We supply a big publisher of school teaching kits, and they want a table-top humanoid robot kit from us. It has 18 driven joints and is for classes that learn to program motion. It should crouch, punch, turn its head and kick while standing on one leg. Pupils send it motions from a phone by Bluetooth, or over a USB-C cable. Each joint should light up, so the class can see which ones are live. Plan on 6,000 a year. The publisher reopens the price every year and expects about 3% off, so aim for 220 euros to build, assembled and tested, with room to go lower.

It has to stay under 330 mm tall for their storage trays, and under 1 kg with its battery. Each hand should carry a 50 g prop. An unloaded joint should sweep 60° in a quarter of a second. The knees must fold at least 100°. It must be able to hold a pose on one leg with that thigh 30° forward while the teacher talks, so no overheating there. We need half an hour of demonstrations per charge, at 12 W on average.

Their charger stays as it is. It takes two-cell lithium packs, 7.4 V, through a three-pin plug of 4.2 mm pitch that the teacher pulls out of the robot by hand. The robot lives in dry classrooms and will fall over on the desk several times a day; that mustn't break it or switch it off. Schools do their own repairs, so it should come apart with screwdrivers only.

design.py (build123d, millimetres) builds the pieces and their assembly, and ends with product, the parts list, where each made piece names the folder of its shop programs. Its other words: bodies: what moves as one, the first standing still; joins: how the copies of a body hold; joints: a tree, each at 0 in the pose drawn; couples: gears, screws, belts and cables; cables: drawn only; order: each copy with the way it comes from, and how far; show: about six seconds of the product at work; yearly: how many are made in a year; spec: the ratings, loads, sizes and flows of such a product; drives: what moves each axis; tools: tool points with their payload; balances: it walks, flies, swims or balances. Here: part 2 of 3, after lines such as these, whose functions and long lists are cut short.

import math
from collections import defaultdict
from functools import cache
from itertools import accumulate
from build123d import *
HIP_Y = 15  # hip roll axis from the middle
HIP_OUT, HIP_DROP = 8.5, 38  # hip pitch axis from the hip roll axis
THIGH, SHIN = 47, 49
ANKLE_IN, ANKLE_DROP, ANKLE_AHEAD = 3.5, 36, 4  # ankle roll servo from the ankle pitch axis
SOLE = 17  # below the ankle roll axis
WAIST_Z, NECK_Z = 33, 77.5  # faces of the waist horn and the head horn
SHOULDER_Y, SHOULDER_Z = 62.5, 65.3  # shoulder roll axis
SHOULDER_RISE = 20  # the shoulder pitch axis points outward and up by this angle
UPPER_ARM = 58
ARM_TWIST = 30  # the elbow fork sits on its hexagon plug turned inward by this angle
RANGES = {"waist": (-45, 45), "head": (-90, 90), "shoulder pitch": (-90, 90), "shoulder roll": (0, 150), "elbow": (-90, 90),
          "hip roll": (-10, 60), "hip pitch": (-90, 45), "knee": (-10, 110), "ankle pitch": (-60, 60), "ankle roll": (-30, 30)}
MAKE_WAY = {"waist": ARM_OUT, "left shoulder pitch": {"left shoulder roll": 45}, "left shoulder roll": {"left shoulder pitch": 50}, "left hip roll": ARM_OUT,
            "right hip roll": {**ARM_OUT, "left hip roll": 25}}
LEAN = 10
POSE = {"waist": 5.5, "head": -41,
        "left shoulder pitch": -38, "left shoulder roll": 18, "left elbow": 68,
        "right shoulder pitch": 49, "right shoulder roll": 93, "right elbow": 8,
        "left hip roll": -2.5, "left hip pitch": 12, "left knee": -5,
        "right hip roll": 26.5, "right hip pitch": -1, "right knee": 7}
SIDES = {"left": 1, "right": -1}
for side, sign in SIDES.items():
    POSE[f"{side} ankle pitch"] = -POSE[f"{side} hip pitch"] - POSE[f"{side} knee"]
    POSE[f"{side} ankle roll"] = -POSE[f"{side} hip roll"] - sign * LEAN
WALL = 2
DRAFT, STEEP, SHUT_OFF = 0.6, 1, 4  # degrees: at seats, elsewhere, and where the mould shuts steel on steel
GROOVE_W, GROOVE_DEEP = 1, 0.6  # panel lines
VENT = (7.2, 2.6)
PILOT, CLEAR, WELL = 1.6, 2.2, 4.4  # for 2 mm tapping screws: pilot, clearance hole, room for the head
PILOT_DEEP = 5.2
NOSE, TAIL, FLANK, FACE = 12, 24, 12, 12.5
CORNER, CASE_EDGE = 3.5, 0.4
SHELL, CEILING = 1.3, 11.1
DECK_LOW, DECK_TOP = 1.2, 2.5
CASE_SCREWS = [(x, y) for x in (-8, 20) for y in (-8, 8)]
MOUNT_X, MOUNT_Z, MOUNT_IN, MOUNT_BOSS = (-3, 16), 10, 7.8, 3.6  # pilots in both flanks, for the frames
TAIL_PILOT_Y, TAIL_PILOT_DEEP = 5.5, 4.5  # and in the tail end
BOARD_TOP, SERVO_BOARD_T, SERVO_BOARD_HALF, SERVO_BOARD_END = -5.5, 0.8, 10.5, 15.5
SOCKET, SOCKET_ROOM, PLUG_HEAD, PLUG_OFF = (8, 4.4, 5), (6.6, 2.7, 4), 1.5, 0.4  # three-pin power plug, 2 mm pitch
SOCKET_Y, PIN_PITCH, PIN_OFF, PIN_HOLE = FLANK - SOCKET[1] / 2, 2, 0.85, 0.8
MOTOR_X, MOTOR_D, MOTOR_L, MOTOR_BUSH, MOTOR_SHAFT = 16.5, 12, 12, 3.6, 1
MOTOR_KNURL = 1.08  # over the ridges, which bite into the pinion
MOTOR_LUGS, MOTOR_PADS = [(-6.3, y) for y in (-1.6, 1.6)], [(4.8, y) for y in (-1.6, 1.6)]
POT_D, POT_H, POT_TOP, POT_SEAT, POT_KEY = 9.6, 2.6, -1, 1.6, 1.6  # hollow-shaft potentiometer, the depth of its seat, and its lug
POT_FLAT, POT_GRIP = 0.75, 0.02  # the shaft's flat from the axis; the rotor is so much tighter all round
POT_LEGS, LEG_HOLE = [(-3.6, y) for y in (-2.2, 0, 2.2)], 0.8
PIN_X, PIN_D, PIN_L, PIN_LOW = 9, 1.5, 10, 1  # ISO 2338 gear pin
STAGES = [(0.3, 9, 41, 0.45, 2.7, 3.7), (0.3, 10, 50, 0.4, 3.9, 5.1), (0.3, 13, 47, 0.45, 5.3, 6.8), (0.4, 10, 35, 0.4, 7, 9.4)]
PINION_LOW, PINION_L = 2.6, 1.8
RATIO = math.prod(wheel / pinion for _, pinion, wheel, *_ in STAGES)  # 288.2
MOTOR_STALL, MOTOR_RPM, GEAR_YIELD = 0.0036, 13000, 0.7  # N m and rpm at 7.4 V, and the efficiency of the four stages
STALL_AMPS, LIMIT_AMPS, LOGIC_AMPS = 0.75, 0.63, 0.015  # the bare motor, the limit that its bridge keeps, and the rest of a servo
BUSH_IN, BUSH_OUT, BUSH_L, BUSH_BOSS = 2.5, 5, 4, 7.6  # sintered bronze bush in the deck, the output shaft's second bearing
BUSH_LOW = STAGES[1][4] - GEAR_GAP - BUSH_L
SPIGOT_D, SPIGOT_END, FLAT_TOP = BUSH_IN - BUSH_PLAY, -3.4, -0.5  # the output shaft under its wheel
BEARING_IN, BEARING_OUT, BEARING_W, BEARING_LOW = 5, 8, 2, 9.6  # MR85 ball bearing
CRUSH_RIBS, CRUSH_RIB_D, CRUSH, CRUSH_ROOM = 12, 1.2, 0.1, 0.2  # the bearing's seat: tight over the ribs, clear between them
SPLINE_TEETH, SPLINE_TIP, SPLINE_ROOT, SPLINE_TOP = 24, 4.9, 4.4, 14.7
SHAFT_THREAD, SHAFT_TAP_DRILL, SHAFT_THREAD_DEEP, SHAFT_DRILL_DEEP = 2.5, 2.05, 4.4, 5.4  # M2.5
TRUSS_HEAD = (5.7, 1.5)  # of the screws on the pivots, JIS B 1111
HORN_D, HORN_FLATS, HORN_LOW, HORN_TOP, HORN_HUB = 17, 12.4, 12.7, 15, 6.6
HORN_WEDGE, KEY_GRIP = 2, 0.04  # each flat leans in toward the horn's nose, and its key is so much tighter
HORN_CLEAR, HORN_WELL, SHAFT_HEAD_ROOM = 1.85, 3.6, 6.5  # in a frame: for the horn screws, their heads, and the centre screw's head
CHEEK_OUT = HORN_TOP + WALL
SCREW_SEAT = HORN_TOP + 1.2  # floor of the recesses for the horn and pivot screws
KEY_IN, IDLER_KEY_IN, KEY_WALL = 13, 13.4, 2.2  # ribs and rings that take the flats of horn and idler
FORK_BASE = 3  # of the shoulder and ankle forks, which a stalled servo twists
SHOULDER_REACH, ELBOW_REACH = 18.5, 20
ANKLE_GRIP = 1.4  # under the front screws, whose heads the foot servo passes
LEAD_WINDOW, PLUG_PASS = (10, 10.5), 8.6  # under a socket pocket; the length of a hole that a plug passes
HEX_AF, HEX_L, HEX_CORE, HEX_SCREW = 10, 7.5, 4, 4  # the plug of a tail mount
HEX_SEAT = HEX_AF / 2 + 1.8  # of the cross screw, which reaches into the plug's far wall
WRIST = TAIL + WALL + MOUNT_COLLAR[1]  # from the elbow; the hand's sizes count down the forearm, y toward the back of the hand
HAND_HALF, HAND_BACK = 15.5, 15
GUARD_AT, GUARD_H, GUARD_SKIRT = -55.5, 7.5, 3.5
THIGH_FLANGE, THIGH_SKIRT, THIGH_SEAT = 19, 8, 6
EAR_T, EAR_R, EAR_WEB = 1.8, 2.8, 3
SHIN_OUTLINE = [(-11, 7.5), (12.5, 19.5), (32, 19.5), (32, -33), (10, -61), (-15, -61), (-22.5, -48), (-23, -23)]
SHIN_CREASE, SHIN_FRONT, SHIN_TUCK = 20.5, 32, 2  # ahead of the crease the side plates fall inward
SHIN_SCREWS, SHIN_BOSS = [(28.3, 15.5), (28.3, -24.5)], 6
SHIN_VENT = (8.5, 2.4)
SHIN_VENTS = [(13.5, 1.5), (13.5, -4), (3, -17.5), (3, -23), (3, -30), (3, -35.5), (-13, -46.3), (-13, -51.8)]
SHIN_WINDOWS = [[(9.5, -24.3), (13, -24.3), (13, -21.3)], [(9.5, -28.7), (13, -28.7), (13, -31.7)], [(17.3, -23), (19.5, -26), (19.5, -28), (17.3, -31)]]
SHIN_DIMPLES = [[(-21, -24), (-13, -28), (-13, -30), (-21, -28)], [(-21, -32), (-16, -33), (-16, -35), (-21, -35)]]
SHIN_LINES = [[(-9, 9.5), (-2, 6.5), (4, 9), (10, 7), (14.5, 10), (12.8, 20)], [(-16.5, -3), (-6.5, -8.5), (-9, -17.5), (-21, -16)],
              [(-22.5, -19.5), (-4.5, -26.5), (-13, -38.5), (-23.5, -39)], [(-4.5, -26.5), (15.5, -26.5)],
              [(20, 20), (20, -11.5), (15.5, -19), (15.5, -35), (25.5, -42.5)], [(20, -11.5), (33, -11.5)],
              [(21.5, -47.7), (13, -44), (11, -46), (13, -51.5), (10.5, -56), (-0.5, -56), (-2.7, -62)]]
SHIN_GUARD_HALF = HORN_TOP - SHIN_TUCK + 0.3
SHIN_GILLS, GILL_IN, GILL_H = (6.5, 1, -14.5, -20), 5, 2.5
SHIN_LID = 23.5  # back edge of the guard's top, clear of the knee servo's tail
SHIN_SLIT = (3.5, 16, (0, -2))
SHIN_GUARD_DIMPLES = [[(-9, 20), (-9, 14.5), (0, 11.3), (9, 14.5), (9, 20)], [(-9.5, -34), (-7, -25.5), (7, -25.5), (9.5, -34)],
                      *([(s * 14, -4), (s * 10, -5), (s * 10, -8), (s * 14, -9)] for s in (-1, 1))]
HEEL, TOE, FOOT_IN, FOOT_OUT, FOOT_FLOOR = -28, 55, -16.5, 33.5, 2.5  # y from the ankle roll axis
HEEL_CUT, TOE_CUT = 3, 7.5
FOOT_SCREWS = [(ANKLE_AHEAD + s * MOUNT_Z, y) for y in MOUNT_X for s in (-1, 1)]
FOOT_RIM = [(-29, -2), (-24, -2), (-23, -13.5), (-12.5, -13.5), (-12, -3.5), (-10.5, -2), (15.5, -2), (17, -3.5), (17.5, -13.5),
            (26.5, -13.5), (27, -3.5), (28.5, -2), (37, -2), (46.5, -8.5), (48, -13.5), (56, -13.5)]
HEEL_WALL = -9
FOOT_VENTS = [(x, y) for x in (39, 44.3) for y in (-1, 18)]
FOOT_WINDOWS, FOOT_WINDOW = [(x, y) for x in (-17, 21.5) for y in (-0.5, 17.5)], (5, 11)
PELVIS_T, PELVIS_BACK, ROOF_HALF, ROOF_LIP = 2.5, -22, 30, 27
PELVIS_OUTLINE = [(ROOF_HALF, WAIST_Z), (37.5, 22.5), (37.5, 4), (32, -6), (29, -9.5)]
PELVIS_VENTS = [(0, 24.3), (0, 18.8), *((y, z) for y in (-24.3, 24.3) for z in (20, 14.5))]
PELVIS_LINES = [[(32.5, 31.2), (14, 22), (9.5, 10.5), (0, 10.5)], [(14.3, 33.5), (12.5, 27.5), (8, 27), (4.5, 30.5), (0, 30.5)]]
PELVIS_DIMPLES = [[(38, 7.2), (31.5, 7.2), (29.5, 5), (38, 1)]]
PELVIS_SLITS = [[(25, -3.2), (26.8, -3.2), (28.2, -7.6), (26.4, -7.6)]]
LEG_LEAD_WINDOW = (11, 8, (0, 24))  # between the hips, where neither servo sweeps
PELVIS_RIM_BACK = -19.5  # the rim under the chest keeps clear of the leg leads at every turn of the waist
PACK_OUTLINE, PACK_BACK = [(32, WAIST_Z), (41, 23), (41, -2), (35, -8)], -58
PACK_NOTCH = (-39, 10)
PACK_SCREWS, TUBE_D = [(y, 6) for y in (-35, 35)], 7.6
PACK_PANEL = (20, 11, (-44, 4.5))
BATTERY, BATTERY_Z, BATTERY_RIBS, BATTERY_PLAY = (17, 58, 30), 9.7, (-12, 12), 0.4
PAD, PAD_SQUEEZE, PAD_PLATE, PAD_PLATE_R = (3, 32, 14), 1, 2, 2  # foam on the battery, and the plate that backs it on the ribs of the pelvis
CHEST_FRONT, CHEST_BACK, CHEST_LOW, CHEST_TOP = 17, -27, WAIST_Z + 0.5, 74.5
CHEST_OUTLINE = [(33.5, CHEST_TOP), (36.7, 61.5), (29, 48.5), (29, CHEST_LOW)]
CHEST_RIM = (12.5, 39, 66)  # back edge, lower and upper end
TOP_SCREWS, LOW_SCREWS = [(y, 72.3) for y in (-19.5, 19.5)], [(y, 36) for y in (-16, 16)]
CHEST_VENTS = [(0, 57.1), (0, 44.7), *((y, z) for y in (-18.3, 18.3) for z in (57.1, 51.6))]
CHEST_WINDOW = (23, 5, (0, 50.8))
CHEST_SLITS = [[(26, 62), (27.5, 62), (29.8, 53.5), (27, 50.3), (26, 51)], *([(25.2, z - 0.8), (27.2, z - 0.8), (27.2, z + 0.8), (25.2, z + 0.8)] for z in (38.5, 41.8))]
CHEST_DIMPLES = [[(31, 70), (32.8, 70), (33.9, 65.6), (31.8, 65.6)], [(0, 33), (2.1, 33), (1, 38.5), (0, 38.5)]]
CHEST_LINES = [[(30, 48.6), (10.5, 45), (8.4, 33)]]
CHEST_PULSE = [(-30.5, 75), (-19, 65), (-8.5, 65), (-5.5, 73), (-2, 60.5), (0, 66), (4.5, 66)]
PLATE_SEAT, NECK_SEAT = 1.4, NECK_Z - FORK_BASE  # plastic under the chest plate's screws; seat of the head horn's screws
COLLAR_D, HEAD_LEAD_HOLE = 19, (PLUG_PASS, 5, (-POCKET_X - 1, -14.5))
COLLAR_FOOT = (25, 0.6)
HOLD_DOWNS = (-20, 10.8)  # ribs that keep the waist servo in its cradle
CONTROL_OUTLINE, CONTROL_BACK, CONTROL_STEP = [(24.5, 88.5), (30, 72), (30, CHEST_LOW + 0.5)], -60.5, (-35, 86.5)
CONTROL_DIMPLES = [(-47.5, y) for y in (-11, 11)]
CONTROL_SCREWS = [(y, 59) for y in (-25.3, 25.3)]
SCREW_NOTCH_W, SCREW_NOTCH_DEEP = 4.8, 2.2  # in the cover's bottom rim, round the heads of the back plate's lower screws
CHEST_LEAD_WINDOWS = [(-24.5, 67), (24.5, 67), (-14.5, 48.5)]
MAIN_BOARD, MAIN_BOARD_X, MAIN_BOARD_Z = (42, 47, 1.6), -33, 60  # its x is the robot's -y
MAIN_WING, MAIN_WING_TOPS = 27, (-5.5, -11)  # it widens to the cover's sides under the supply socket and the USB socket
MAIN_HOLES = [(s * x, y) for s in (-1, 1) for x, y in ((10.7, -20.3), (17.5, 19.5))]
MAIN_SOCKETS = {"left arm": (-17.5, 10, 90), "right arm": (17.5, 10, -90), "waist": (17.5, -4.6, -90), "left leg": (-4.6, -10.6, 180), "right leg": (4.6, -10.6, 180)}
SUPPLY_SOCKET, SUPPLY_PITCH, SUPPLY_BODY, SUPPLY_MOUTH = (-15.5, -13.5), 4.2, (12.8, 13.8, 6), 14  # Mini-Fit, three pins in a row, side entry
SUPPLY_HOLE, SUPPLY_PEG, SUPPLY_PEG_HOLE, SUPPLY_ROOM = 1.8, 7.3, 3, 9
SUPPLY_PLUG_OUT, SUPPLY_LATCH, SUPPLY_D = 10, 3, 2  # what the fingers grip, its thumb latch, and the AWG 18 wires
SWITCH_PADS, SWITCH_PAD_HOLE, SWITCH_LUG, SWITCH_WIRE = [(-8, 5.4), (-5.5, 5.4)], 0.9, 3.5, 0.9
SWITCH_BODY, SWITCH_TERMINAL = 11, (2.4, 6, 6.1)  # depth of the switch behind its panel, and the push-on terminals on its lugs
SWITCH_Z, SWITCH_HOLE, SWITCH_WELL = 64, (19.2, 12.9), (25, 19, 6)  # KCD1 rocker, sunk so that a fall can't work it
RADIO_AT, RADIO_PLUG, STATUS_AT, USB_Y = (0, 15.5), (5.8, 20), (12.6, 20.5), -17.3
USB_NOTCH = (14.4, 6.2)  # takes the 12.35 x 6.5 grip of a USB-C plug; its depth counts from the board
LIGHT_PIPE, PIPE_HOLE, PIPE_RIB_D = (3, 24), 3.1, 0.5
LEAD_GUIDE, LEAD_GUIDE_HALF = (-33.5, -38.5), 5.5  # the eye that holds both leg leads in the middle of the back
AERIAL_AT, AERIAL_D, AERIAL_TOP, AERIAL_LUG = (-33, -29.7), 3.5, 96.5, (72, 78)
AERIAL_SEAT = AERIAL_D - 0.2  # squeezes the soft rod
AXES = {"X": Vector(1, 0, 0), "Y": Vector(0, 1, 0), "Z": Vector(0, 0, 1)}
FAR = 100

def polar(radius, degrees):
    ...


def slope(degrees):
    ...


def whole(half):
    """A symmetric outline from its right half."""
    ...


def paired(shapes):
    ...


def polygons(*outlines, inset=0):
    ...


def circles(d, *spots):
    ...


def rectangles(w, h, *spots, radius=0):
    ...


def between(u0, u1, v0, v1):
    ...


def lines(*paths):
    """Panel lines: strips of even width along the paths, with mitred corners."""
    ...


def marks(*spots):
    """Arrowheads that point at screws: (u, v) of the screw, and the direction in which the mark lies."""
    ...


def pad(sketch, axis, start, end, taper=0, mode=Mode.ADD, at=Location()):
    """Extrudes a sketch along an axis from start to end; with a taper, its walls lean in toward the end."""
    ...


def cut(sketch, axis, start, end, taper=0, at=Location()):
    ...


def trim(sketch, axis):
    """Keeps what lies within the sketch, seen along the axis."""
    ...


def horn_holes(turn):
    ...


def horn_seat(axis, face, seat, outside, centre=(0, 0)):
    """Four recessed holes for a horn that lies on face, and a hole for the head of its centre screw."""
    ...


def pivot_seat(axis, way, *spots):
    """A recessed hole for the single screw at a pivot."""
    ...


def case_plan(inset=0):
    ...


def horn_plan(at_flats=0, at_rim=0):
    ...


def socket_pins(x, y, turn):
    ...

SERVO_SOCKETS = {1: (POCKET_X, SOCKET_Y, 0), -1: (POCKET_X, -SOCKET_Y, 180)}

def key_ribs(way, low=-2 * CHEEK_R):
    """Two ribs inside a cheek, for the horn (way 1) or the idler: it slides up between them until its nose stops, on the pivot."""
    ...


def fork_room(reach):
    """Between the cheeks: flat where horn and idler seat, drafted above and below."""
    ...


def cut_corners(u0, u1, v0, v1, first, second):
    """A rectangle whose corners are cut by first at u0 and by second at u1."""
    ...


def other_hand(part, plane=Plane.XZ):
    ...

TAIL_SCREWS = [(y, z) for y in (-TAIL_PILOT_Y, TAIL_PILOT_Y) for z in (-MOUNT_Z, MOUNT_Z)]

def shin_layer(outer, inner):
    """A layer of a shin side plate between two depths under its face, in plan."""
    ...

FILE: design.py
@cache
def make_left_shin_plate():
    """The plate on the +y side of either shin, about the knee axis. Its rings take two horns, or two idlers."""
    pivots = [(0, 0), (0, -SHIN)]
    with BuildPart() as outline:
        pad(polygons(SHIN_OUTLINE), "Y", 0, CHEEK_OUT + 0.2)
        chamfer(outline.faces().sort_by(Axis.Y)[-1].edges(), GROOVE_DEEP + 0.1)
    with BuildPart() as plate:
        pad(shin_layer(0, GROOVE_DEEP), "Z", -FAR, FAR)
        cut(lines(*SHIN_LINES) + polygons(*SHIN_DIMPLES) + marks((-1.5, 0, 180), (1.5, -SHIN, 0), *((x, z - 1, -90) for x, z in SHIN_SCREWS)), "Y", 0, FAR)
        pad(shin_layer(GROOVE_DEEP, WALL), "Z", -FAR, FAR)
        add(outline.part, mode=Mode.INTERSECT)
        for pivot in pivots:
            pad(Pos(pivot) * (horn_plan(KEY_WALL, KEY_WALL) - horn_plan(-KEY_GRIP, -KEY_GRIP)), "Y", HORN_TOP, KEY_IN)
        cut(polygons(between(SHIN_FRONT - 7, SHIN_FRONT + 1, -FAR, FAR)), "Y", 0, SHIN_GUARD_HALF)
        pad(circles(WELL + 1.2, *SHIN_SCREWS), "Y", SHIN_GUARD_HALF, HORN_TOP - 0.6)
        cut(rectangles(*SHIN_VENT, *SHIN_VENTS) + polygons(*SHIN_WINDOWS) + rectangles(4, GILL_H, *((SHIN_FRONT, z) for z in SHIN_GILLS)) + circles(CLEAR, *SHIN_SCREWS), "Y", 0, FAR)
        cut(circles(WELL - 0.2, *SHIN_SCREWS), "Y", SHIN_GUARD_HALF + 1.3, FAR)
        pivot_seat("Y", 1, *pivots)
    return plate.part


@cache
def make_right_shin_plate():
    return other_hand(make_left_shin_plate())


@cache
def make_shin_guard():
    """The slotted front of a shin, between the side plates."""
    top, low = SHIN_OUTLINE[2][1], SHIN_OUTLINE[3][1]
    half, back = SHIN_GUARD_HALF, SHIN_FRONT - WALL
    with BuildPart() as guard:
        pad(polygons(between(-half, half, low, top)), "X", back, SHIN_FRONT)
        cut(polygons(*SHIN_GUARD_DIMPLES) + lines([(-half - 1, -11.5), (half + 1, -11.5)]), "X", SHIN_FRONT - GROOVE_DEEP, SHIN_FRONT)
        cut(rectangles(*SHIN_SLIT) + polygons(*paired([between(GILL_IN, half + 1, z - GILL_H / 2, z + GILL_H / 2) for z in SHIN_GILLS])), "X", back, SHIN_FRONT)
        pad(polygons(between(-half, half, top - WALL, top)), "X", back, SHIN_LID, DRAFT)
        for s in (-1, 1):
            pad(circles(4.2, *SHIN_SCREWS) + polygons(*([(x, z - 2.1), (back, z - 2.2), (back, z + 2.2), (x, z + 2.1)] for x, z in SHIN_SCREWS)), "Y", s * half, s * (half - SHIN_BOSS))
            cut(circles(PILOT, *SHIN_SCREWS), "Y", s * half, s * (half - SHIN_BOSS))
    return guard.part


@cache
def make_left_foot():
    """About the ankle roll axis."""
    plan = cut_corners(HEEL, TOE, FOOT_IN, FOOT_OUT, HEEL_CUT, TOE_CUT)
    floor, top = FOOT_FLOOR - SOLE, FOOT_RIM[0][1]
    with BuildPart() as foot:
        pad(polygons(plan), "Z", -SOLE, top, STEEP)
        cut(polygons(plan, inset=WALL + 0.1), "Z", top, floor, STEEP)
        trim(polygons([*FOOT_RIM, (FOOT_RIM[-1][0], -SOLE), (FOOT_RIM[0][0], -SOLE)]), "Y")
        cut(polygons([(FOOT_IN + 5, 0), (FOOT_IN + 7, HEEL_WALL), (FOOT_OUT - 7, HEEL_WALL), (FOOT_OUT - 5, 0)]), "X", HEEL - 1, HEEL + 4)
        pad(circles(TUBE_D, *FOOT_SCREWS), "Z", floor, -FLANK)
        cut(circles(CLEAR, *FOOT_SCREWS), "Z", -SOLE, -FLANK)
        cut(circles(WELL, *FOOT_SCREWS), "Z", -SOLE, -FLANK - WALL)
        cut(rectangles(*VENT[::-1], *FOOT_VENTS) + rectangles(*FOOT_WINDOW, *FOOT_WINDOWS, radius=1.5), "Z", -SOLE, floor)
    return foot.part


@cache
def make_right_foot():
    return other_hand(make_left_foot())


# ================================================================ torso
BATTERY_FRONT = PACK_BACK + WALL + BATTERY[0]
PAD_FRONT = BATTERY_FRONT + PAD[0] - PAD_SQUEEZE


@cache
def make_pelvis():
    """A saddle: the hip roll horns are screwed to its front plate, their idlers to its back."""
    front, plan = HORN_TOP + PELVIS_T, whole(PELVIS_OUTLINE)
    hips = [(-HIP_Y, 0), (HIP_Y, 0)]
    with BuildPart() as saddle:
        pad(fork_room(WAIST_Z - WALL), "Y", -FAR, FAR)
        add([Pos(0, y, z) * Rot(0, 0, -90) * key_ribs(-1, -HORN_FLATS / 2) for y, z in hips], mode=Mode.SUBTRACT)
    with BuildPart() as pelvis:
        pad(polygons(plan), "X", -front, front)
        add(saddle.part, mode=Mode.SUBTRACT)
        cut(polygons(*paired([between(ROOF_HALF, FAR, ROOF_LIP, FAR)])), "X", -HORN_TOP + 0.3, HORN_TOP - 0.3)
        pad(polygons(*paired([[(ROOF_HALF, WAIST_Z - WALL), (ROOF_HALF + 0.1, ROOF_LIP), (ROOF_HALF - WALL + 0.1, ROOF_LIP), (ROOF_HALF - WALL, WAIST_Z - WALL)]])), "X", -HORN_TOP, HORN_TOP)
        pad(polygons(plan), "X", -front, PELVIS_BACK, STEEP)
        cut(polygons(plan, inset=WALL), "X", PELVIS_BACK, -front, STEEP)
        pad(circles(4.6, *((y - math.copysign(0.2, y), z) for y, z in PACK_SCREWS)), "X", -front, PELVIS_BACK, STEEP)
        cut(circles(PILOT, *PACK_SCREWS), "X", PELVIS_BACK, PELVIS_BACK + PILOT_DEEP)
        pad(rectangles(1.8, PAD[2], *((y, BATTERY_Z) for y in BATTERY_RIBS)), "X", -front, PAD_FRONT + PAD_PLATE, DRAFT)
        cut(polygons(between(-ROOF_HALF - 1, ROOF_HALF + 1, WAIST_Z - 2 * WALL, FAR)), "X", PELVIS_BACK, PELVIS_RIM_BACK)
        cut(rectangles(*LEG_LEAD_WINDOW, radius=2), "X", -front, -HORN_TOP + 1)
        cut(lines(*paired(PELVIS_LINES)) + polygons(*paired(PELVIS_DIMPLES)) + marks(*((y + u, v, 180 if u < -1 or abs(u) < 1 and y > 0 else 0) for y, _ in hips for u, v in horn_holes(0))), "X", front - GROOVE_DEEP, front)
        cut(rectangles(*VENT, *PELVIS_VENTS) + polygons(*paired(PELVIS_SLITS)), "X", HORN_TOP - 1, front)
        for hip in hips:
            horn_seat("X", HORN_TOP, SCREW_SEAT, front, hip)
        pivot_seat("X", -1, *hips)
        horn_seat("Z", WAIST_Z, WAIST_Z - (SCREW_SEAT - HORN_TOP), WAIST_Z - WALL - 1)
    return pelvis.part


def screw_tubes(spots, back, front, side):
    """Tubes from a box's back wall, joined to its side walls, down which its screws go."""
    webs = polygons(*(between(y, math.copysign(side - 0.8 * WALL, y), z - TUBE_D / 2, z + TUBE_D / 2) for y, z in spots))
    pad(circles(TUBE_D, *spots) + webs, "X", back + WALL, front, DRAFT)
    cut(circles(WELL + 0.4, *spots), "X", back, front - WALL, DRAFT)
    cut(circles(CLEAR, *spots), "X", back, front)


def pack_notch():
    x, z = PACK_NOTCH
    return polygons([(x, FAR), (x, z + (PELVIS_BACK - x) * slope(SHUT_OFF)), (PELVIS_BACK, z), (PELVIS_BACK, FAR)])


@cache
def make_battery_box():
    """Open above its front half, where the leads pass from chest to pelvis."""
    plan = whole(PACK_OUTLINE)
    with BuildPart() as box:
        pad(polygons(plan), "X", PELVIS_BACK, PACK_BACK, STEEP)
        cut(polygons(plan, inset=WALL), "X", PELVIS_BACK, PACK_BACK + WALL, STEEP)
        screw_tubes(PACK_SCREWS, PACK_BACK, PELVIS_BACK, PACK_OUTLINE[1][0])
        top = BATTERY_Z + BATTERY[2] / 2 + BATTERY_PLAY
        pad(polygons(*(between(y - 0.7, y + 0.7, top, WAIST_Z - 1.5) for y in BATTERY_RIBS)), "X", PACK_BACK + WALL, PACK_BACK + 14, DRAFT)
        pad(polygons(*paired([between(BATTERY[1] / 2 + BATTERY_PLAY, PACK_OUTLINE[1][0] - 1.5, 16, 17.4)])), "X", PACK_BACK + WALL, PACK_BACK + 14, DRAFT)
        cut(pack_notch(), "Y", -FAR, FAR)
        for s in (-1, 1):
            cut(rectangles(*PACK_PANEL), "Y", s * (PACK_OUTLINE[1][0] - 0.9), s * FAR)
    return box.part


@cache
def make_battery_plate():
    """Spreads the push of the pelvis's two ribs over the whole foam pad."""
    with BuildPart() as plate:
        pad(rectangles(*PAD[1:], radius=PAD_PLATE_R), "Z", 0, PAD_PLATE)
    return plate.part


@cache
def shoulder_servo_frame(sign):
    """In the chest: the middle of a shoulder pitch servo, with y along the pitch axis."""
    return Pos(0, sign * SHOULDER_Y, SHOULDER_Z) * Rot(sign * SHOULDER_RISE, 0, 0) * Pos(0, -sign * (SHOULDER_REACH + FORK_BASE + HORN_TOP), 0)


def shoulder_point(along, up):
    """(y, z) in the chest, from the middle of the left shoulder pitch servo."""
    return tuple((shoulder_servo_frame(1) * Pos(0, along, up)).position)[1:]


def slanted_screw_slots(along, up):
    """Upright slots, drawn with the mould, through which the shoulder servos' screws pass at a slant."""
    y = shoulder_point(along, up + math.copysign(WALL / 2, up))[0]
    return rectangles(CLEAR, CLEAR + 0.9, *((-x, s * y) for x in MOUNT_X for s in (-1, 1)), radius=1)


def shoulder_top_wells(sign):
    """Room for the heads of a shoulder servo's upper screws, in that servo's frame."""
    return rectangles(WELL + 0.3, 8, *((-x, sign * (MOUNT_Z + 1.6)) for x in MOUNT_X))


def shoulder_floor_wells():
    """Room for the heads of the lower screws, seen from the front."""
    inner, outer = (shoulder_point(way * WELL / 2 - MOUNT_Z, -FLANK - WALL) for way in (-1, 1))
    return polygons(*paired([[inner, outer, (outer[0] + (outer[1] - WAIST_Z) * slope(SHOULDER_RISE), WAIST_Z), (inner[0] - 0.1, WAIST_Z)]]))


def plate_bosses(spots, z0, z1):
    """Bosses at the front and back edge of a chest deck, for the plates' screws."""
    for edge, way in ((CHEST_FRONT, -1), (CHEST_BACK, 1)):
        pad(polygons(*(between(edge, edge + way * 4.8, y - 2.2, y + 2.2) for y, _ in spots)), "Z", z0, z1)
        cut(circles(PILOT, *spots), "X", edge, edge + way * PILOT_DEEP)


@cache
def make_chest_top():
    """Carries the head on its collar, and both shoulder servos under its slanted edges."""
    under = CHEST_TOP - WALL
    edge = [shoulder_point(a, u) for a, u in ((FACE - WALL, FLANK), (FACE, FLANK), (FACE, 2 * FLANK), (FACE - WALL, 2 * FLANK))]
    with BuildPart() as top:
        pad(polygons(*paired([edge])), "X", CHEST_BACK, CHEST_FRONT)
        for s in (-1, 1):
            pad(rectangles(WELL + 3.4, 6.6, *((-x, s * (MOUNT_Z - 1)) for x in MOUNT_X)), "Z", 2 * FLANK, FLANK, STEEP, at=shoulder_servo_frame(s))
        cut(rectangles(FAR, FAR), "Z", CHEST_TOP, FAR)
        pad(polygons(between(CHEST_BACK, CHEST_FRONT, -CHEST_OUTLINE[0][0] + 0.5, CHEST_OUTLINE[0][0] - 0.5)), "Z", under, CHEST_TOP)
        for s in (-1, 1):
            cut(shoulder_top_wells(s), "Z", 2 * FLANK, FLANK + WALL, STEEP, at=shoulder_servo_frame(s))
        cut(slanted_screw_slots(MOUNT_Z, FLANK), "Z", 0, CHEST_TOP)
        plate_bosses(TOP_SCREWS, under, TOP_SCREWS[0][1] - 2.2)
        pad(rectangles(1.7, 12, *((x, 0) for x in HOLD_DOWNS)), "Z", under, WAIST_Z + HORN_TOP + FACE, DRAFT)
        pad(circles(COLLAR_FOOT[0]), "Z", CHEST_TOP, CHEST_TOP + COLLAR_FOOT[1], 30)
        pad(circles(COLLAR_D), "Z", CHEST_TOP, NECK_Z, STEEP)
        cut(circles(3.4, *horn_holes(45)), "Z", NECK_Z, CHEST_TOP, STEEP)
        cut(circles(SHAFT_HEAD_ROOM), "Z", under, NECK_Z, DRAFT)
        cut(circles(HORN_CLEAR, *horn_holes(0)) + rectangles(*HEAD_LEAD_HOLE, radius=2), "Z", under, NECK_Z)
        cut(circles(HORN_WELL, *horn_holes(0)), "Z", under, NECK_SEAT)
    return top.part


WAIST_SCREWS = [(y, WAIST_Z + HORN_TOP - MOUNT_Z) for y in (-TAIL_PILOT_Y, TAIL_PILOT_Y)]


@cache
def make_chest_floor():
    """Cradles the waist servo, whose tail is screwed to it, and props both shoulder servos."""
    deck, half = CHEST_LOW + WALL, CHEST_OUTLINE[-1][0]
    y = shoulder_point(-MOUNT_Z, -FLANK)[0]
    waist = Rot(0, 0, 180)
    with BuildPart() as floor:
        pad(rectangles(WELL + 3.4, 9.4, *((-x, s * (y + 1.3)) for x in MOUNT_X for s in (-1, 1))), "Z", deck, deck + 5, STEEP)
        for s in (-1, 1):
            cut(rectangles(FAR, 40), "Z", -FLANK, 0, at=shoulder_servo_frame(s))
        pad(polygons(between(CHEST_BACK, CHEST_FRONT, -half, half)), "Z", CHEST_LOW, deck)
        pad(case_plan(-1.6) - case_plan(0), "Z", deck, deck + 2.8, at=waist)
        pad(rectangles(WALL, 2 * (FLANK - CORNER), (-TAIL - WALL / 2, 0)), "Z", deck, WAIST_SCREWS[0][1] + WELL / 2 + 0.5, DRAFT)
        cut(circles(CLEAR, *WAIST_SCREWS), "X", -TAIL, -TAIL - WALL)
        plate_bosses(LOW_SCREWS, deck, deck + 2.8)
        for x in MOUNT_X:
            cut(shoulder_floor_wells(), "X", -x - WELL / 2, -x + WELL / 2)
        cut(slanted_screw_slots(-MOUNT_Z, -FLANK) + circles(HORN_D + 1.5), "Z", WAIST_Z, FAR)
    return floor.part


@cache
def make_chest_plate():
    face, plan, screws = CHEST_FRONT + WALL, whole(CHEST_OUTLINE), [*TOP_SCREWS, *LOW_SCREWS]
    back, low, high = CHEST_RIM
    with BuildPart() as plate:
        pad(polygons(plan), "X", CHEST_FRONT, back, STEEP)
        cut(polygons(plan, inset=1.7), "X", back, CHEST_FRONT, STEEP)
        trim(polygons([(back, low + 0.2), (face, low), (face, high), (back, high - 0.2)]), "Y")
        pad(polygons(plan), "X", CHEST_FRONT, face)
        cut(lines(*paired(CHEST_LINES), CHEST_PULSE) + polygons(*paired(CHEST_DIMPLES)) + marks(*((y, z, 0 if y > 0 else 180) for y, z in screws)), "X", face - GROOVE_DEEP, face)
        cut(rectangles(*VENT, *CHEST_VENTS) + rectangles(*CHEST_WINDOW) + polygons(*paired(CHEST_SLITS)) + circles(CLEAR, *screws), "X", CHEST_FRONT, face)
        cut(circles(WELL - 0.4, *screws), "X", CHEST_FRONT + PLATE_SEAT, face)
    return plate.part


def control_plan(top):
    (y0, z0), (y1, z1), low = CONTROL_OUTLINE
    return whole([(y0 + (y1 - y0) * (z0 - top) / (z0 - z1), top), (y1, z1), low])


MAIN_POSTS = [(-x, MAIN_BOARD_Z + y) for x, y in MAIN_HOLES]
CONTROL_RIM = CHEST_BACK - WALL


@cache
def make_back_plate():
    """Closes the chest, and carries the main board and the aerial. Its tongue is the front of the leg leads' eye."""
    x, y = AERIAL_AT
    low = CONTROL_OUTLINE[-1][1]
    with BuildPart() as plate:
        pad(polygons(control_plan(CONTROL_STEP[1])), "X", CHEST_BACK, CONTROL_RIM)
        pad(polygons(between(0.3 - LEAD_GUIDE_HALF, LEAD_GUIDE_HALF - 0.3, low, low + 1.6)), "X", CONTROL_RIM, LEAD_GUIDE[0], STEEP)
        fillet(plate.faces().sort_by(Axis.X)[0].edges().filter_by(Axis.Y), 0.6)
        pad(circles(4.8, *MAIN_POSTS), "X", CONTROL_RIM, MAIN_BOARD_X, STEEP)
        cut(circles(PILOT, *MAIN_POSTS), "X", MAIN_BOARD_X, CHEST_BACK)
        pad(circles(4.8, *CONTROL_SCREWS), "X", CONTROL_RIM, MAIN_BOARD_X, STEEP)
        cut(circles(PILOT, *CONTROL_SCREWS), "X", MAIN_BOARD_X, CHEST_BACK)
        lug = polygons(between(y - 3.3, y + 3.3, *AERIAL_LUG))
        pad(lug, "X", CHEST_BACK, CONTROL_RIM)
        pad(lug, "X", CONTROL_RIM, x - 3.3, STEEP)
        cut(circles(AERIAL_SEAT, AERIAL_AT), "Z", AERIAL_LUG[0] - 1, AERIAL_LUG[1] + 1)
        cut(circles(CLEAR, *TOP_SCREWS, *LOW_SCREWS) + circles(WELL, *WAIST_SCREWS) + rectangles(5.5, PLUG_PASS, *CHEST_LEAD_WINDOWS, radius=1.5), "X", CHEST_BACK, CONTROL_RIM)
    return plate.part


def control_notches():
    """Openings in the rim of the controller cover, each with its depth: aerial, battery plug, USB plug, leg leads, lower screw heads."""
    lug_y, supply_z, usb_z, board_top = AERIAL_AT[1], MAIN_BOARD_Z + SUPPLY_SOCKET[1], MAIN_BOARD_Z + USB_Y + 0.7, MAIN_BOARD_X - MAIN_BOARD[2]
    side = CONTROL_OUTLINE[-1][0]
    return [(polygons(between(lug_y - 5, lug_y + 5.2, AERIAL_LUG[0] - 4.5, AERIAL_LUG[1] + 0.9)), AERIAL_AT[0] - 4),
            (rectangles(8, SUPPLY_BODY[1] + 2.4, (side, supply_z)), board_top - SUPPLY_BODY[2] - SUPPLY_LATCH - 0.5),
            (rectangles(8, USB_NOTCH[0], (-side, usb_z)), board_top - USB_NOTCH[1]),
            (rectangles(2 * (LEAD_GUIDE_HALF + (CONTROL_RIM - LEAD_GUIDE[1]) * slope(SHUT_OFF)), 8, (0, CHEST_LOW + 1)), LEAD_GUIDE[1]),
            *((rectangles(SCREW_NOTCH_W + 2 * SCREW_NOTCH_DEEP * slope(SHUT_OFF), 8, spot), CONTROL_RIM - SCREW_NOTCH_DEEP) for spot in LOW_SCREWS)]


SWITCH_FLOOR = CONTROL_BACK + SWITCH_WELL[2]
STATUS_HOLE = (-STATUS_AT[0], MAIN_BOARD_Z + STATUS_AT[1])


def switch_well(grow=0):
    return rectangles(SWITCH_WELL[0] + 2 * grow, SWITCH_WELL[1] + 2 * grow, (0, SWITCH_Z), radius=1.5 + grow)


@cache
def make_controller_cover():
    step_x, step_z = CONTROL_STEP
    top = CONTROL_OUTLINE[0][1]
    with BuildPart() as cover:
        pad(polygons(control_plan(top + 0.7)), "X", CONTROL_RIM, CONTROL_BACK, STEEP)
        cut(rectangles(2 * FAR, FAR), "Z", top, FAR)
        cut(polygons(between(step_x, 0, -FAR, FAR)), "Z", step_z, FAR)
        cut(polygons(control_plan(step_z + 0.3), inset=WALL), "X", CONTROL_RIM, CONTROL_BACK + WALL, STEEP)
        cut(rectangles(18, 17, *CONTROL_DIMPLES), "Z", step_z, top)
        screw_tubes(CONTROL_SCREWS, CONTROL_BACK, MAIN_BOARD_X, CONTROL_OUTLINE[1][0])
        for notch, depth in control_notches():
            cut(notch, "X", CONTROL_RIM, depth, SHUT_OFF)
        pad(switch_well(WALL - 0.4), "X", CONTROL_BACK + WALL, SWITCH_FLOOR + WALL, STEEP)
        cut(switch_well(), "X", CONTROL_BACK, SWITCH_FLOOR, STEEP)
        cut(rectangles(*SWITCH_HOLE, (0, SWITCH_Z)), "X", SWITCH_FLOOR, SWITCH_FLOOR + WALL)
        cut(circles(PIPE_HOLE, STATUS_HOLE), "X", CONTROL_BACK, CONTROL_BACK + WALL)
    return cover.part


SUPPLY_PINS = [(SUPPLY_SOCKET[0], SUPPLY_SOCKET[1] + k * SUPPLY_PITCH) for k in (-1, 0, 1)]
SUPPLY_PEGS = [(x - SUPPLY_PEG, y) for x, y in SUPPLY_PINS[::2]]


def main_board_plan():
    x, y = MAIN_BOARD[0] / 2, MAIN_BOARD[1] / 2
    left, right = ([(s * MAIN_WING, -y), (s * MAIN_WING, top), (s * (x + 0.5), top), (s * x, top + 0.5), (s * x, y)] for s, top in zip((-1, 1), MAIN_WING_TOPS))
    return [*right, *left[::-1]]


@cache
def make_main_board():
    with BuildPart() as board:
        pad(polygons(main_board_plan()), "Z", 0, MAIN_BOARD[2])
        with Locations(*SUPPLY_PEGS):
            Hole(SUPPLY_PEG_HOLE / 2)
        with Locations(*MAIN_HOLES):
            Hole(CLEAR / 2)
        with Locations(*(pin for socket in MAIN_SOCKETS.values() for pin in socket_pins(*socket))):
            Hole(PIN_HOLE / 2)
        with Locations(*SUPPLY_PINS):
            Hole(SUPPLY_HOLE / 2)
        with Locations(*SWITCH_PADS):
            Hole(SWITCH_PAD_HOLE / 2)
    return board.part


# ================================================================ bought pieces
@cache
def make_screw(d, length, head_d, head_h, tapping):
    """Pan head with a cross recess; the shank points to -z."""
    point, tip = (0.8 * d, 0.1 * d) if tapping else (0.12 * d, 0.38 * d)
    with BuildPart() as screw:
        with BuildSketch(Plane.XZ):
            with BuildLine():
                Polyline((head_d / 2, 0.5 * head_h), (head_d / 2, 0), (d / 2, 0), (d / 2, point - length), (tip, -length), (0, -length), (0, head_h), (0.3 * head_d, head_h))
                RadiusArc((0.3 * head_d, head_h), (head_d / 2, 0.5 * head_h), 0.7 * head_h)
            make_face()
        revolve(axis=Axis.Z)
        for axis in "XY":
            cut(polygons(whole([(0.29 * head_d, head_h), (0.1 * head_d, 0.3 * head_h)])), axis, -0.06 * head_d, 0.06 * head_d)
    return screw.part


def tapping_screw(d, length):
    return make_screw(d, length, 1.9 * d, 0.83 * d, True)


def machine_screw(d, length):
    return make_screw(d, length, 2 * d, 1.3, False)


def truss_screw(length, tapping=False):
    return make_screw(SHAFT_THREAD, length, *TRUSS_HEAD, tapping)


@cache
def make_motor_can():
    """Its front face lies on z = 0."""
    with BuildPart() as can:
        pad(circles(MOTOR_D), "Z", -MOTOR_L, 0)
        pad(circles(MOTOR_BUSH), "Z", 0, DECK_TOP - DECK_LOW - 0.1)
        pad(rectangles(1.4, 0.9, *((x + 0.3, y) for x, y in MOTOR_LUGS)), "Z", 0.5 - MOTOR_L, 0.9 - MOTOR_L)
        cut(circles(9.4), "Z", -10, -1)
        cut(circles(MOTOR_SHAFT + 0.06), "Z", -11.2, 2)
    return can.part

@cache
def make_motor_rotor():
    with BuildPart() as rotor:
        pad(circles(9), "Z", -9.9, -1.1)
        pad(circles(MOTOR_SHAFT), "Z", -11, PINION_LOW - DECK_LOW)
        pad(circles(MOTOR_KNURL), "Z", PINION_LOW - DECK_LOW, PINION_LOW + PINION_L - DECK_LOW)
    return rotor.part


@cache
def make_potentiometer():
    low, middle = POT_TOP - POT_H, POT_TOP - POT_H / 2
    with BuildPart() as pot:
        pad(circles(POT_D) + rectangles(2, POT_KEY, (-POT_D / 2, 0)), "Z", low, POT_TOP)
        pad(circles(LEG_HOLE - 0.1, *POT_LEGS), "Z", low, BOARD_TOP - SERVO_BOARD_T - 0.8)
        cut(circles(4.4), "Z", low, POT_TOP)
        cut(circles(7.4), "Z", middle - 0.7, middle + 0.7)
    return pot.part


@cache
def make_potentiometer_rotor():
    """It floats in its body, and grips the flatted end of the output shaft."""
    middle = POT_TOP - POT_H / 2
    with BuildPart() as rotor:
        pad(circles(4), "Z", middle - 1, middle + 1)
        pad(circles(7), "Z", middle - 0.4, middle + 0.4)
        cut(circles(SPIGOT_D - 2 * POT_GRIP) & polygons(between(-BUSH_IN, POT_FLAT - POT_GRIP, -BUSH_IN, BUSH_IN)), "Z", POT_TOP - POT_H, POT_TOP)
    return rotor.part


@cache
def make_bush():
    with BuildPart() as bush:
        pad(circles(BUSH_OUT) - circles(BUSH_IN), "Z", 0, BUSH_L)
        chamfer(bush.edges().filter_by(GeomType.CIRCLE), 0.15)
    return bush.part


@cache
def make_bearing_ring(bore, outside):
    with BuildPart() as ring:
        pad(circles(outside) - circles(bore), "Z", BEARING_LOW, BEARING_LOW + BEARING_W)
    return ring.part


@cache
def make_gear_pin():
    with BuildPart() as pin:
        pad(circles(PIN_D), "Z", 0, PIN_L)
        chamfer(pin.edges().filter_by(GeomType.CIRCLE), 0.15)
    return pin.part


def plug_section(grip=0):
    wide, deep, _ = SOCKET_ROOM
    return rectangles(wide + grip, deep, (0, PLUG_OFF)) + rectangles(1, 1, (0, SOCKET[1] / 2 - 0.5))  # the rib keys it


@cache
def make_bus_socket():
    """Stands on z = 0, its pins below."""
    with BuildPart() as socket:
        pad(rectangles(*SOCKET[:2]), "Z", 0, SOCKET[2])
        cut(plug_section(), "Z", SOCKET[2] - SOCKET_ROOM[2], SOCKET[2])
        pad(circles(PIN_HOLE - 0.1, *socket_pins(0, 0, 0)), "Z", 0, -2.2)
    return socket.part


@cache
def make_bus_plug():
    with BuildPart() as plug:
        pad(plug_section(0.04), "Z", SOCKET[2] - SOCKET_ROOM[2], SOCKET[2])
        pad(rectangles(SOCKET[0] - 0.2, SOCKET_ROOM[1], (0, PLUG_OFF)), "Z", SOCKET[2], SOCKET[2] + PLUG_HEAD)
    return plug.part


@cache
def make_supply_socket():
    """About its middle pin; the mouth faces -x. Two pegs in the board take the pull of the plug."""
    long, wide, high = SUPPLY_BODY
    with BuildPart() as socket:
        pad(polygons(between(-SUPPLY_MOUTH, long - SUPPLY_MOUTH, -wide / 2, wide / 2)), "Z", 0, high)
        cut(rectangles(wide - 1.6, high - 1.6, (0, high / 2)), "X", -SUPPLY_MOUTH, SUPPLY_ROOM - SUPPLY_MOUTH)
        pad(rectangles(1.1, 1.1, *((0, k * SUPPLY_PITCH) for k in (-1, 0, 1))), "Z", high / 2, -3.3)
        pad(rectangles(1.1, 1.1, *((k * SUPPLY_PITCH, high / 2) for k in (-1, 0, 1))), "X", long - SUPPLY_MOUTH, 0.55)
        pad(circles(SUPPLY_PEG_HOLE - 0.05, *((-SUPPLY_PEG, k * SUPPLY_PITCH) for k in (-1, 1))), "Z", 0, -3.3)
    return socket.part


@cache
def make_supply_plug():
    """The thumb latch lies on its back."""
    _, wide, high = SUPPLY_BODY
    end, top = -SUPPLY_MOUTH - SUPPLY_PLUG_OUT, high + SUPPLY_LATCH
    with BuildPart() as plug:
        pad(rectangles(wide - 1.56, high - 1.6, (0, high / 2)), "X", SUPPLY_ROOM - SUPPLY_MOUTH, -SUPPLY_MOUTH)
        pad(rectangles(wide - 0.2, high - 0.6, (0, high / 2)), "X", -SUPPLY_MOUTH, end)
        pad(polygons(between(end + 5, end + 6.5, high / 2, top - 1), between(end + 1, 4 - SUPPLY_MOUTH, top - 1.4, top)), "Y", -1.8, 1.8)
    return plug.part


@cache
def make_light_pipe():
    """Its head bears on z = 0, and its crush ribs bite into the hole."""
    with BuildPart() as pipe:
        pad(circles(LIGHT_PIPE[0]), "Z", -LIGHT_PIPE[1], 0)
        pad(circles(PIPE_RIB_D, *(polar((PIPE_HOLE + CRUSH - PIPE_RIB_D) / 2, 60 * k) for k in range(6))), "Z", -WALL, 0)
        pad(circles(LIGHT_PIPE[0] + 0.6), "Z", 0, 0.4)
    return pipe.part


@cache
def make_battery():
    with BuildPart() as battery:
        Box(*BATTERY)
        fillet(battery.edges().filter_by(Axis.Y), 2)
    return battery.part


@cache
def make_battery_pad():
    """Drawn unsqueezed; its sticky face lies on x = 0."""
    with BuildPart() as foam:
        pad(rectangles(*PAD[1:]), "X", 0, PAD[0])
    return foam.part


@cache
def make_switch():
    """The panel's face is z = 0."""
    with BuildPart() as switch:
        pad(rectangles(19, 12.7), "Z", -11, 0)
        pad(rectangles(21, 15), "Z", 0, 2)
        pad(polygons([(-8.3, 2), (8.3, 2), (8.3, 5.1), (0, 3.3), (-8.3, 3.1)]), "Y", -5, 5)
        pad(rectangles(0.8, 4.8, (-SWITCH_LUG, 0), (SWITCH_LUG, 0)), "Z", -17.1, -11)
    return switch.part


@cache
def make_switch_terminal():
    """Pushed onto a lug until it meets the switch's body at z = 0; its wire leaves sideways, toward +y."""
    thick, wide, long = SWITCH_TERMINAL
    with BuildPart() as terminal:
        pad(rectangles(thick, wide) - rectangles(0.78, 5), "Z", -long, 0)
    return terminal.part


@cache
def make_aerial():
    with BuildPart() as aerial:
        pad(circles(AERIAL_D), "Z", 0, AERIAL_TOP - AERIAL_LUG[0])
        fillet(aerial.edges().sort_by(Axis.Z)[-1], 0.5)
    return aerial.part


X, Y, Z = AXES.values()


def turned(frame, way):
    return (frame * Pos(way)).position - frame.position


def placed(frame, point, z_dir, x_dir=None):
    return frame * Location(Plane(origin=point, x_dir=x_dir, z_dir=z_dir))


def link_frames(height):
    """Where each link lies; a limb's link has its origin on the axis that moves it."""
    frame = {"pelvis": Pos(0, 0, height) * Rot(LEAN, 0, 0)}
    frame["chest"] = frame["pelvis"] * Rot(0, 0, POSE["waist"])
    frame["head"] = frame["chest"] * Rot(0, 0, POSE["head"])
    for side, s in SIDES.items():
        angle = lambda joint: POSE[f"{side} {joint}"]
        shoulder = frame["chest"] * Pos(0, s * SHOULDER_Y, SHOULDER_Z) * Rot(s * SHOULDER_RISE, 0, 0) * Rot(0, -angle("shoulder pitch"), 0)
        upper_arm = shoulder * Rot(s * (angle("shoulder roll") - SHOULDER_RISE), 0, 0)
        elbow = upper_arm * Pos(0, 0, -UPPER_ARM) * Rot(0, 0, -s * ARM_TWIST)
        hip = frame["pelvis"] * Pos(0, s * HIP_Y, 0) * Rot(s * angle("hip roll"), 0, 0)
        thigh = hip * Pos(0, s * HIP_OUT, -HIP_DROP) * Rot(0, angle("hip pitch"), 0)
        shin = thigh * Pos(0, 0, -THIGH) * Rot(0, angle("knee"), 0)
        ankle = shin * Pos(0, 0, -SHIN) * Rot(0, angle("ankle pitch"), 0)
        foot = ankle * Pos(0, -s * ANKLE_IN, -ANKLE_DROP) * Rot(s * angle("ankle roll"), 0, 0)
        links = {"shoulder": shoulder, "upper arm": upper_arm, "elbow": elbow, "forearm": elbow * Rot(0, -angle("elbow"), 0),
                 "hip": hip, "thigh": thigh, "shin": shin, "ankle": ankle, "foot": foot}
        frame |= {f"{side} {link}": at for link, at in links.items()}
    return frame


frames = link_frames(SOLE - min(link_frames(0)[f"{side} foot"].position.Z for side in SIDES))
places, bodies = defaultdict(list), defaultdict(list, pelvis=[])
joins, joints, couples, drives, cables, order = [], [], [], [], [], []
servos, ports = {}, {}


def put(piece, body, at):
    places[piece].append(at)
    bodies[body].append(copy := f"{piece}-{len(places[piece])}")
    return copy


def step(copies, frame=None, way=Z, travel=30):
    copies = [copies] if isinstance(copies, str) else copies
    return {"put": copies, "from": tuple(turned(frame, way)), "travel": travel} if frame else {"put": copies}


def group(name, *steps):
    order.append({"group": name, "steps": list(steps)})
    return "@" + name


def screws(piece, body, frame, points, way):
    """Screws whose heads look along way."""
    return step([put(piece, body, placed(frame, point, way)) for point in points], frame, way, 24)


def plug_in(port, body, at):
    socket, plug = put("Bus socket", body, at), port and put("Bus plug", body, at)
    if plug:
        joins.append([plug, socket, "press"])  # a plug holds by its contacts and a detent, and pulls out by hand
        ports[port] = body, at
    return socket, plug


def meshed(stage, wheel_angle, toward):
    """The angle of a stage's pinion, which lies in direction toward from its wheel."""
    _, pinion, teeth, *_ = STAGES[stage]
    return toward + 180 + (180 - (wheel_angle - toward) * teeth) / pinion


def servo(joint, parent, child, axis, case, centre, tail, shaft, nose, leads, idler=True, diagonal=False):
    """Builds the servo of a joint. centre, tail and shaft lie in the link that holds its case. nose, in the other link, is where horn and idler point;
    a diagonal horn is turned 45 degrees from it. leads names a direction in the case's link for each socket that is used."""
    driven = child if case == parent else parent
    at = placed(frames[case], centre, shaft, tail)
    idler_at = Location(Plane(at.position, turned(frames[driven], nose).cross(turned(at, Z)), turned(at, Z)))
    horn_at = idler_at * Rot(0, 0, 45 * diagonal)
    horn_angle = math.degrees(math.atan2(turned(horn_at, X).dot(turned(at, Y)), turned(horn_at, X).dot(turned(at, X))))
    low, high = RANGES[joint.removeprefix("left ").removeprefix("right ")]
    joints.append({"name": joint, "type": "hinge", "on": parent, "moves": child, "at": tuple(at.position), "axis": tuple(turned(frames[child], axis)),
                   "range": [low - POSE[joint], high - POSE[joint]]})
    if joint in MAKE_WAY:
        joints[-1]["after"] = {other: angle - POSE[other] for other, angle in MAKE_WAY[joint].items()}
    sense = round(turned(frames[child], axis).dot(turned(at, Z))) * (1 if case == parent else -1)
    # The horn goes onto the spline at the tooth that brings the potentiometer to its middle in the middle of the range.
    tooth = 360 / SPLINE_TEETH
    shaft_angle = horn_angle - tooth * round((horn_angle + sense * ((low + high) / 2 - POSE[joint])) / tooth)
    shaft_at = at * Rot(0, 0, shaft_angle)

    band, rear, cover = put("Light band", case, at), put("Rear cover", case, at), put("Gear cover", case, at)
    can = put("Motor", case, at * Pos(MOTOR_X, 0, DECK_LOW))
    pot, pot_rotor = put("Potentiometer", case, at), put("Potentiometer rotor", driven, shaft_at)
    pin, bush = put("Gear pin", case, at * Pos(PIN_X, 0, PIN_LOW)), put("Output bush", case, at * Pos(0, 0, BUSH_LOW))
    outer, inner = put("Bearing outer ring", case, at), put("Bearing inner ring", driven, horn_at)
    output, horn = put("Output gear", driven, shaft_at), put("Horn", driven, horn_at)
    board = put("Servo board", case, at * Pos(0, 0, BOARD_TOP - SERVO_BOARD_T))

    gears, driver, wheel_copy, angle = [], joint, output, shaft_angle
    for stage, piece, x, toward in ((3, "Third gear", PIN_X, 0), (2, "Second gear", 0, 180), (1, "First gear", PIN_X, 0), (0, "Motor pinion", MOTOR_X, 0)):
        body, angle = f"{joint} {piece.lower()}", meshed(stage, angle, toward)
        gear_at = at * Pos(x, 0, 0 if stage else PINION_LOW) * Rot(0, 0, angle)
        gears.append(put(piece, body, gear_at))
        joints.append({"name": body, "type": "hinge", "on": case, "moves": body, "at": tuple(gear_at.position), "axis": tuple(turned(at, Z))})
        couples.append({"follows": body, "drive": driver, "ratio": -STAGES[stage][2] / STAGES[stage][1] * (sense if stage == 3 else 1), "between": [gears[-1], wheel_copy]})
        driver, wheel_copy = body, gears[-1]
    rotor = put("Motor rotor", driver, at * Pos(MOTOR_X, 0, DECK_LOW))
    drives.append({"joint": joint, "by": [can, rotor], "rated": 0.25, "peak": round(MOTOR_STALL * LIMIT_AMPS / STALL_AMPS * RATIO * GEAR_YIELD, 2),
                   "speed": round(6 * MOTOR_RPM / RATIO), "brake": False})

    used = {round(turned(frames[case], way).dot(turned(at, Y))): f"{joint} {port}" for port, way in leads.items()}
    sockets, plugs = zip(*(plug_in(used.get(s), case, at * Pos(x, y, BOARD_TOP) * Rot(0, 0, turn)) for s, (x, y, turn) in SERVO_SOCKETS.items()))
    joins.extend([[can, band, "glue"], [gears[3], rotor, "press"], [pot, band, "glue"], [outer, cover, "press"], [bush, band, "press"],
                  [pot_rotor, output, "press"], [horn, output, "press"], *([part, board, "solder"] for part in (pot, *sockets))])
    for (lug_x, lug_y), (x, y), colour in zip(MOTOR_LUGS, MOTOR_PADS, ("black", "red")):
        ends = ((MOTOR_X + lug_x - 0.3, lug_y, DECK_LOW - MOTOR_L + 0.7), -X), ((x, y, BOARD_TOP - SERVO_BOARD_T), Z)
        cables.append({"d": 0.6, "finish": f"{colour} rubber", "through": [[case, tuple((at * Pos(p)).position), tuple(turned(at, way))] for p, way in ends]})

    # The horn is pressed on before the servo is closed, while the output wheel lies on an anvil that holds the shaft by its flat.
    lid = group(f"{joint} cover", step(cover), step([outer, inner], at, -Z, 12))
    output_unit = group(f"{joint} output", step(output), step(lid, at, Z, 15), step(horn, at, Z, 10))
    # The gears run in a synthetic (PAO) gear grease with anti-wear additives, of a grade that is made for polycarbonate.
    steps = [step(band), step([bush, pin], at, Z, 15), step(group(f"{joint} motor", step([can, rotor]), step(gears[3], at, Z, 12)), at, -Z, 20), step([pot, pot_rotor], at, -Z, 20),
             step(group(f"{joint} board", step(board), step(list(sockets), at, Z, 8)), at, -Z, 15), step(rear, at, -Z, 15),
             *(step(copy, at, Z, 18) for copy in gears[2::-1]), step(output_unit, at, Z, 18),
             screws("Case screw", case, at, [(x, y, CEILING) for x, y in CASE_SCREWS], Z)]
    for plug in filter(None, plugs):
        outward = turned(places["Bus plug"][int(plug.split("-")[1]) - 1], Y)
        steps.append({"put": [plug], "path": [tuple(turned(at, Z) * (SOCKET_ROOM[2] + 0.3)), tuple(outward * 12)]})
    if idler:
        steps.append(step(put("Idler", driven, idler_at), at, -Z, 10))
    servos[joint] = {"at": at, "horn": horn_at, "case": case, "driven": driven, "horn copy": horn}
    return group(f"{joint} servo", *steps)


def flank_screws(joint, way, xs=MOUNT_X, zs=(-MOUNT_Z, MOUNT_Z), grip=WALL, piece="Frame screw"):
    """Screws through a frame into the flank of a servo that looks along way, in its link."""
    at, case = servos[joint]["at"], servos[joint]["case"]
    s = round(turned(frames[case], way).dot(turned(at, Y)))
    return screws(piece, case, at, [(x, s * (FLANK + grip), z) for x in xs for z in zs], s * Y)


def horn_screws(joint, long=False):
    """The centre screw, then four screws through the frame."""
    at, body = servos[joint]["horn"], servos[joint]["driven"]
    piece, grip = ("Long horn screw, locking patch", FORK_BASE) if long else ("Horn screw, locking patch", SCREW_SEAT - HORN_TOP)
    return [screws("Shaft screw, locking patch", body, at, [(0, 0, HORN_TOP)], Z), screws(piece, body, at, [(x, y, HORN_TOP + grip) for x, y in horn_holes(45)], Z)]


def pivot_screw(joint, way):
    """Through a cheek: into the output shaft (way 1), or into the idler. It only keeps the cheek on, and is tightened to 0.15 N m: 15 MPa on the ABS."""
    return screws("Pivot screw, locking patch" if way > 0 else "Idler screw", servos[joint]["driven"], servos[joint]["horn"], [(0, 0, way * SCREW_SEAT)], way * Z)


def leg(side, s):
    hip, thigh, shin, ankle, foot = links = [f"{side} {link}" for link in ("hip", "thigh", "shin", "ankle", "foot")]
    hip_at, thigh_at, shin_at, ankle_at, foot_at = (frames[link] for link in links)
    hip_roll, hip_pitch, knee, ankle_pitch, ankle_roll = (f"{side} {joint}" for joint in ("hip roll", "hip pitch", "knee", "ankle pitch", "ankle roll"))
    origin, hand = (0, 0, 0), side.capitalize()

    unit = servo(hip_roll, "pelvis", hip, s * X, hip, origin, s * Y, X, Z, {"in": Z, "out": -Z}, diagonal=True)
    hip_fork = put("Hip fork", hip, hip_at * Pos(0, s * HIP_OUT, -HIP_DROP) * Rot(0, 0, 90 - 90 * s))
    hip_unit = group(hip, step(hip_fork), step(unit, hip_at), flank_screws(hip_roll, -Z))

    upper = servo(hip_pitch, hip, thigh, Y, thigh, origin, -Z, s * Y, Z, {"in": -X, "out": X})
    lower = servo(knee, thigh, shin, Y, thigh, (0, 0, -THIGH), X, s * Y, Z, {"in": Z, "out": -Z})
    thigh_unit = group(thigh, step(lower), step(put("Thigh frame", thigh, placed(thigh_at, origin, Y, -Z)), thigh_at),
                       flank_screws(knee, Z, MOUNT_X[:1], grip=THIGH_SEAT, piece="Long frame screw"), flank_screws(knee, Z, MOUNT_X[1:]), step(upper, thigh_at),
                       *(flank_screws(hip_pitch, way, MOUNT_X[1:], grip=EAR_T) for way in (X, -X)))

    upper = servo(ankle_pitch, shin, ankle, Y, ankle, origin, -X, s * Y, Z, {"in": Z, "out": -Z})
    lower = servo(ankle_roll, ankle, foot, s * X, foot, (ANKLE_AHEAD, 0, 0), s * Y, X, Z, {"in": Z}, diagonal=True)
    foot_unit = group(foot, step(put(f"{hand} foot", foot, foot_at)), step(lower, foot_at), flank_screws(ankle_roll, -Z))
    fork_at = ankle_at * Pos(ANKLE_AHEAD, -s * ANKLE_IN, -ANKLE_DROP) * Rot(0, 0, -90)
    ankle_unit = group(ankle, step(put(f"{hand} ankle fork", ankle, fork_at)), step(upper, ankle_at),
                       flank_screws(ankle_pitch, -Z, MOUNT_X[:1], grip=ANKLE_GRIP), flank_screws(ankle_pitch, -Z, MOUNT_X[1:]),
                       step(foot_unit, ankle_at, -Z), *horn_screws(ankle_roll), pivot_screw(ankle_roll, -1))

    plate = {way: put(piece, shin, shin_at) for way, piece in ((1, "Left shin plate"), (-1, "Right shin plate"))}
    joins.extend([servos[joint]["horn copy"], plate[s], "press"] for joint in (knee, ankle_pitch))
    guard_screws = lambda way: screws("Frame screw", shin, shin_at, [(x, way * (SHIN_GUARD_HALF + 1.3), z) for x, z in SHIN_SCREWS], way * Y)
    return group(f"{side} leg", step(thigh_unit), step(hip_unit, hip_at), pivot_screw(hip_pitch, 1), pivot_screw(hip_pitch, -1),
                 step(plate[s], shin_at, s * Y), pivot_screw(knee, 1), step(ankle_unit, shin_at, -s * Y, 60), pivot_screw(ankle_pitch, 1),
                 step(put("Shin guard", shin, shin_at), shin_at, X), guard_screws(s),
                 step(plate[-s], shin_at, -s * Y), pivot_screw(knee, -1), pivot_screw(ankle_pitch, -1), guard_screws(-s))


def tail_mount(joint):
    at, case = servos[joint]["at"], servos[joint]["case"]
    return [step(put("Tail mount", case, at), at, X), screws("Frame screw", case, at, [(TAIL + WALL, y, z) for y, z in TAIL_SCREWS], X)]


def arm(side, s):
    shoulder, upper_arm, forearm = links = [f"{side} {link}" for link in ("shoulder", "upper arm", "forearm")]
    _, upper_at, forearm_at = (frames[link] for link in links)
    roll, elbow, elbow_at, origin = f"{side} shoulder roll", f"{side} elbow", frames[f"{side} elbow"], (0, 0, 0)
    outward = Rot(0, 0, 90 - 90 * s)

    upper = servo(roll, shoulder, upper_arm, s * X, upper_arm, origin, -Z, X, -s * Y, {"in": s * Y, "out": -s * Y}, diagonal=True)
    lower = servo(elbow, upper_arm, forearm, -Y, forearm, origin, -Z, s * Y, Z, {"in": -X})
    elbow_fork = put("Elbow fork", upper_arm, elbow_at * outward)
    forearm_unit = group(forearm, step(lower), *tail_mount(elbow), step(put(f"{side.capitalize()} hand", forearm, forearm_at), forearm_at, -Z),
                         screws("Long frame screw", forearm, forearm_at, [(0, s * HEX_SEAT, -WRIST - HEX_SCREW)], s * Y),
                         step(put("Hand guard", forearm, forearm_at * Pos(0, s * HAND_BACK, GUARD_AT) * outward), forearm_at, s * Y),
                         screws("Frame screw", forearm, forearm_at, [(0, s * (HAND_BACK + WALL), GUARD_AT)], s * Y))
    return group(f"{side} arm", step(upper), *tail_mount(roll), step(elbow_fork, upper_at, -Z),
                 screws("Long frame screw", upper_arm, elbow_at, [(0, s * HEX_SEAT, UPPER_ARM - WRIST - HEX_SCREW)], s * Y),
                 step(forearm_unit, elbow_at, -Z), pivot_screw(elbow, 1), pivot_screw(elbow, -1))


def deck_screws(x, way, spots):
    return screws("Frame screw", "chest", frames["chest"], [(x, y, z) for y, z in spots], way * X)
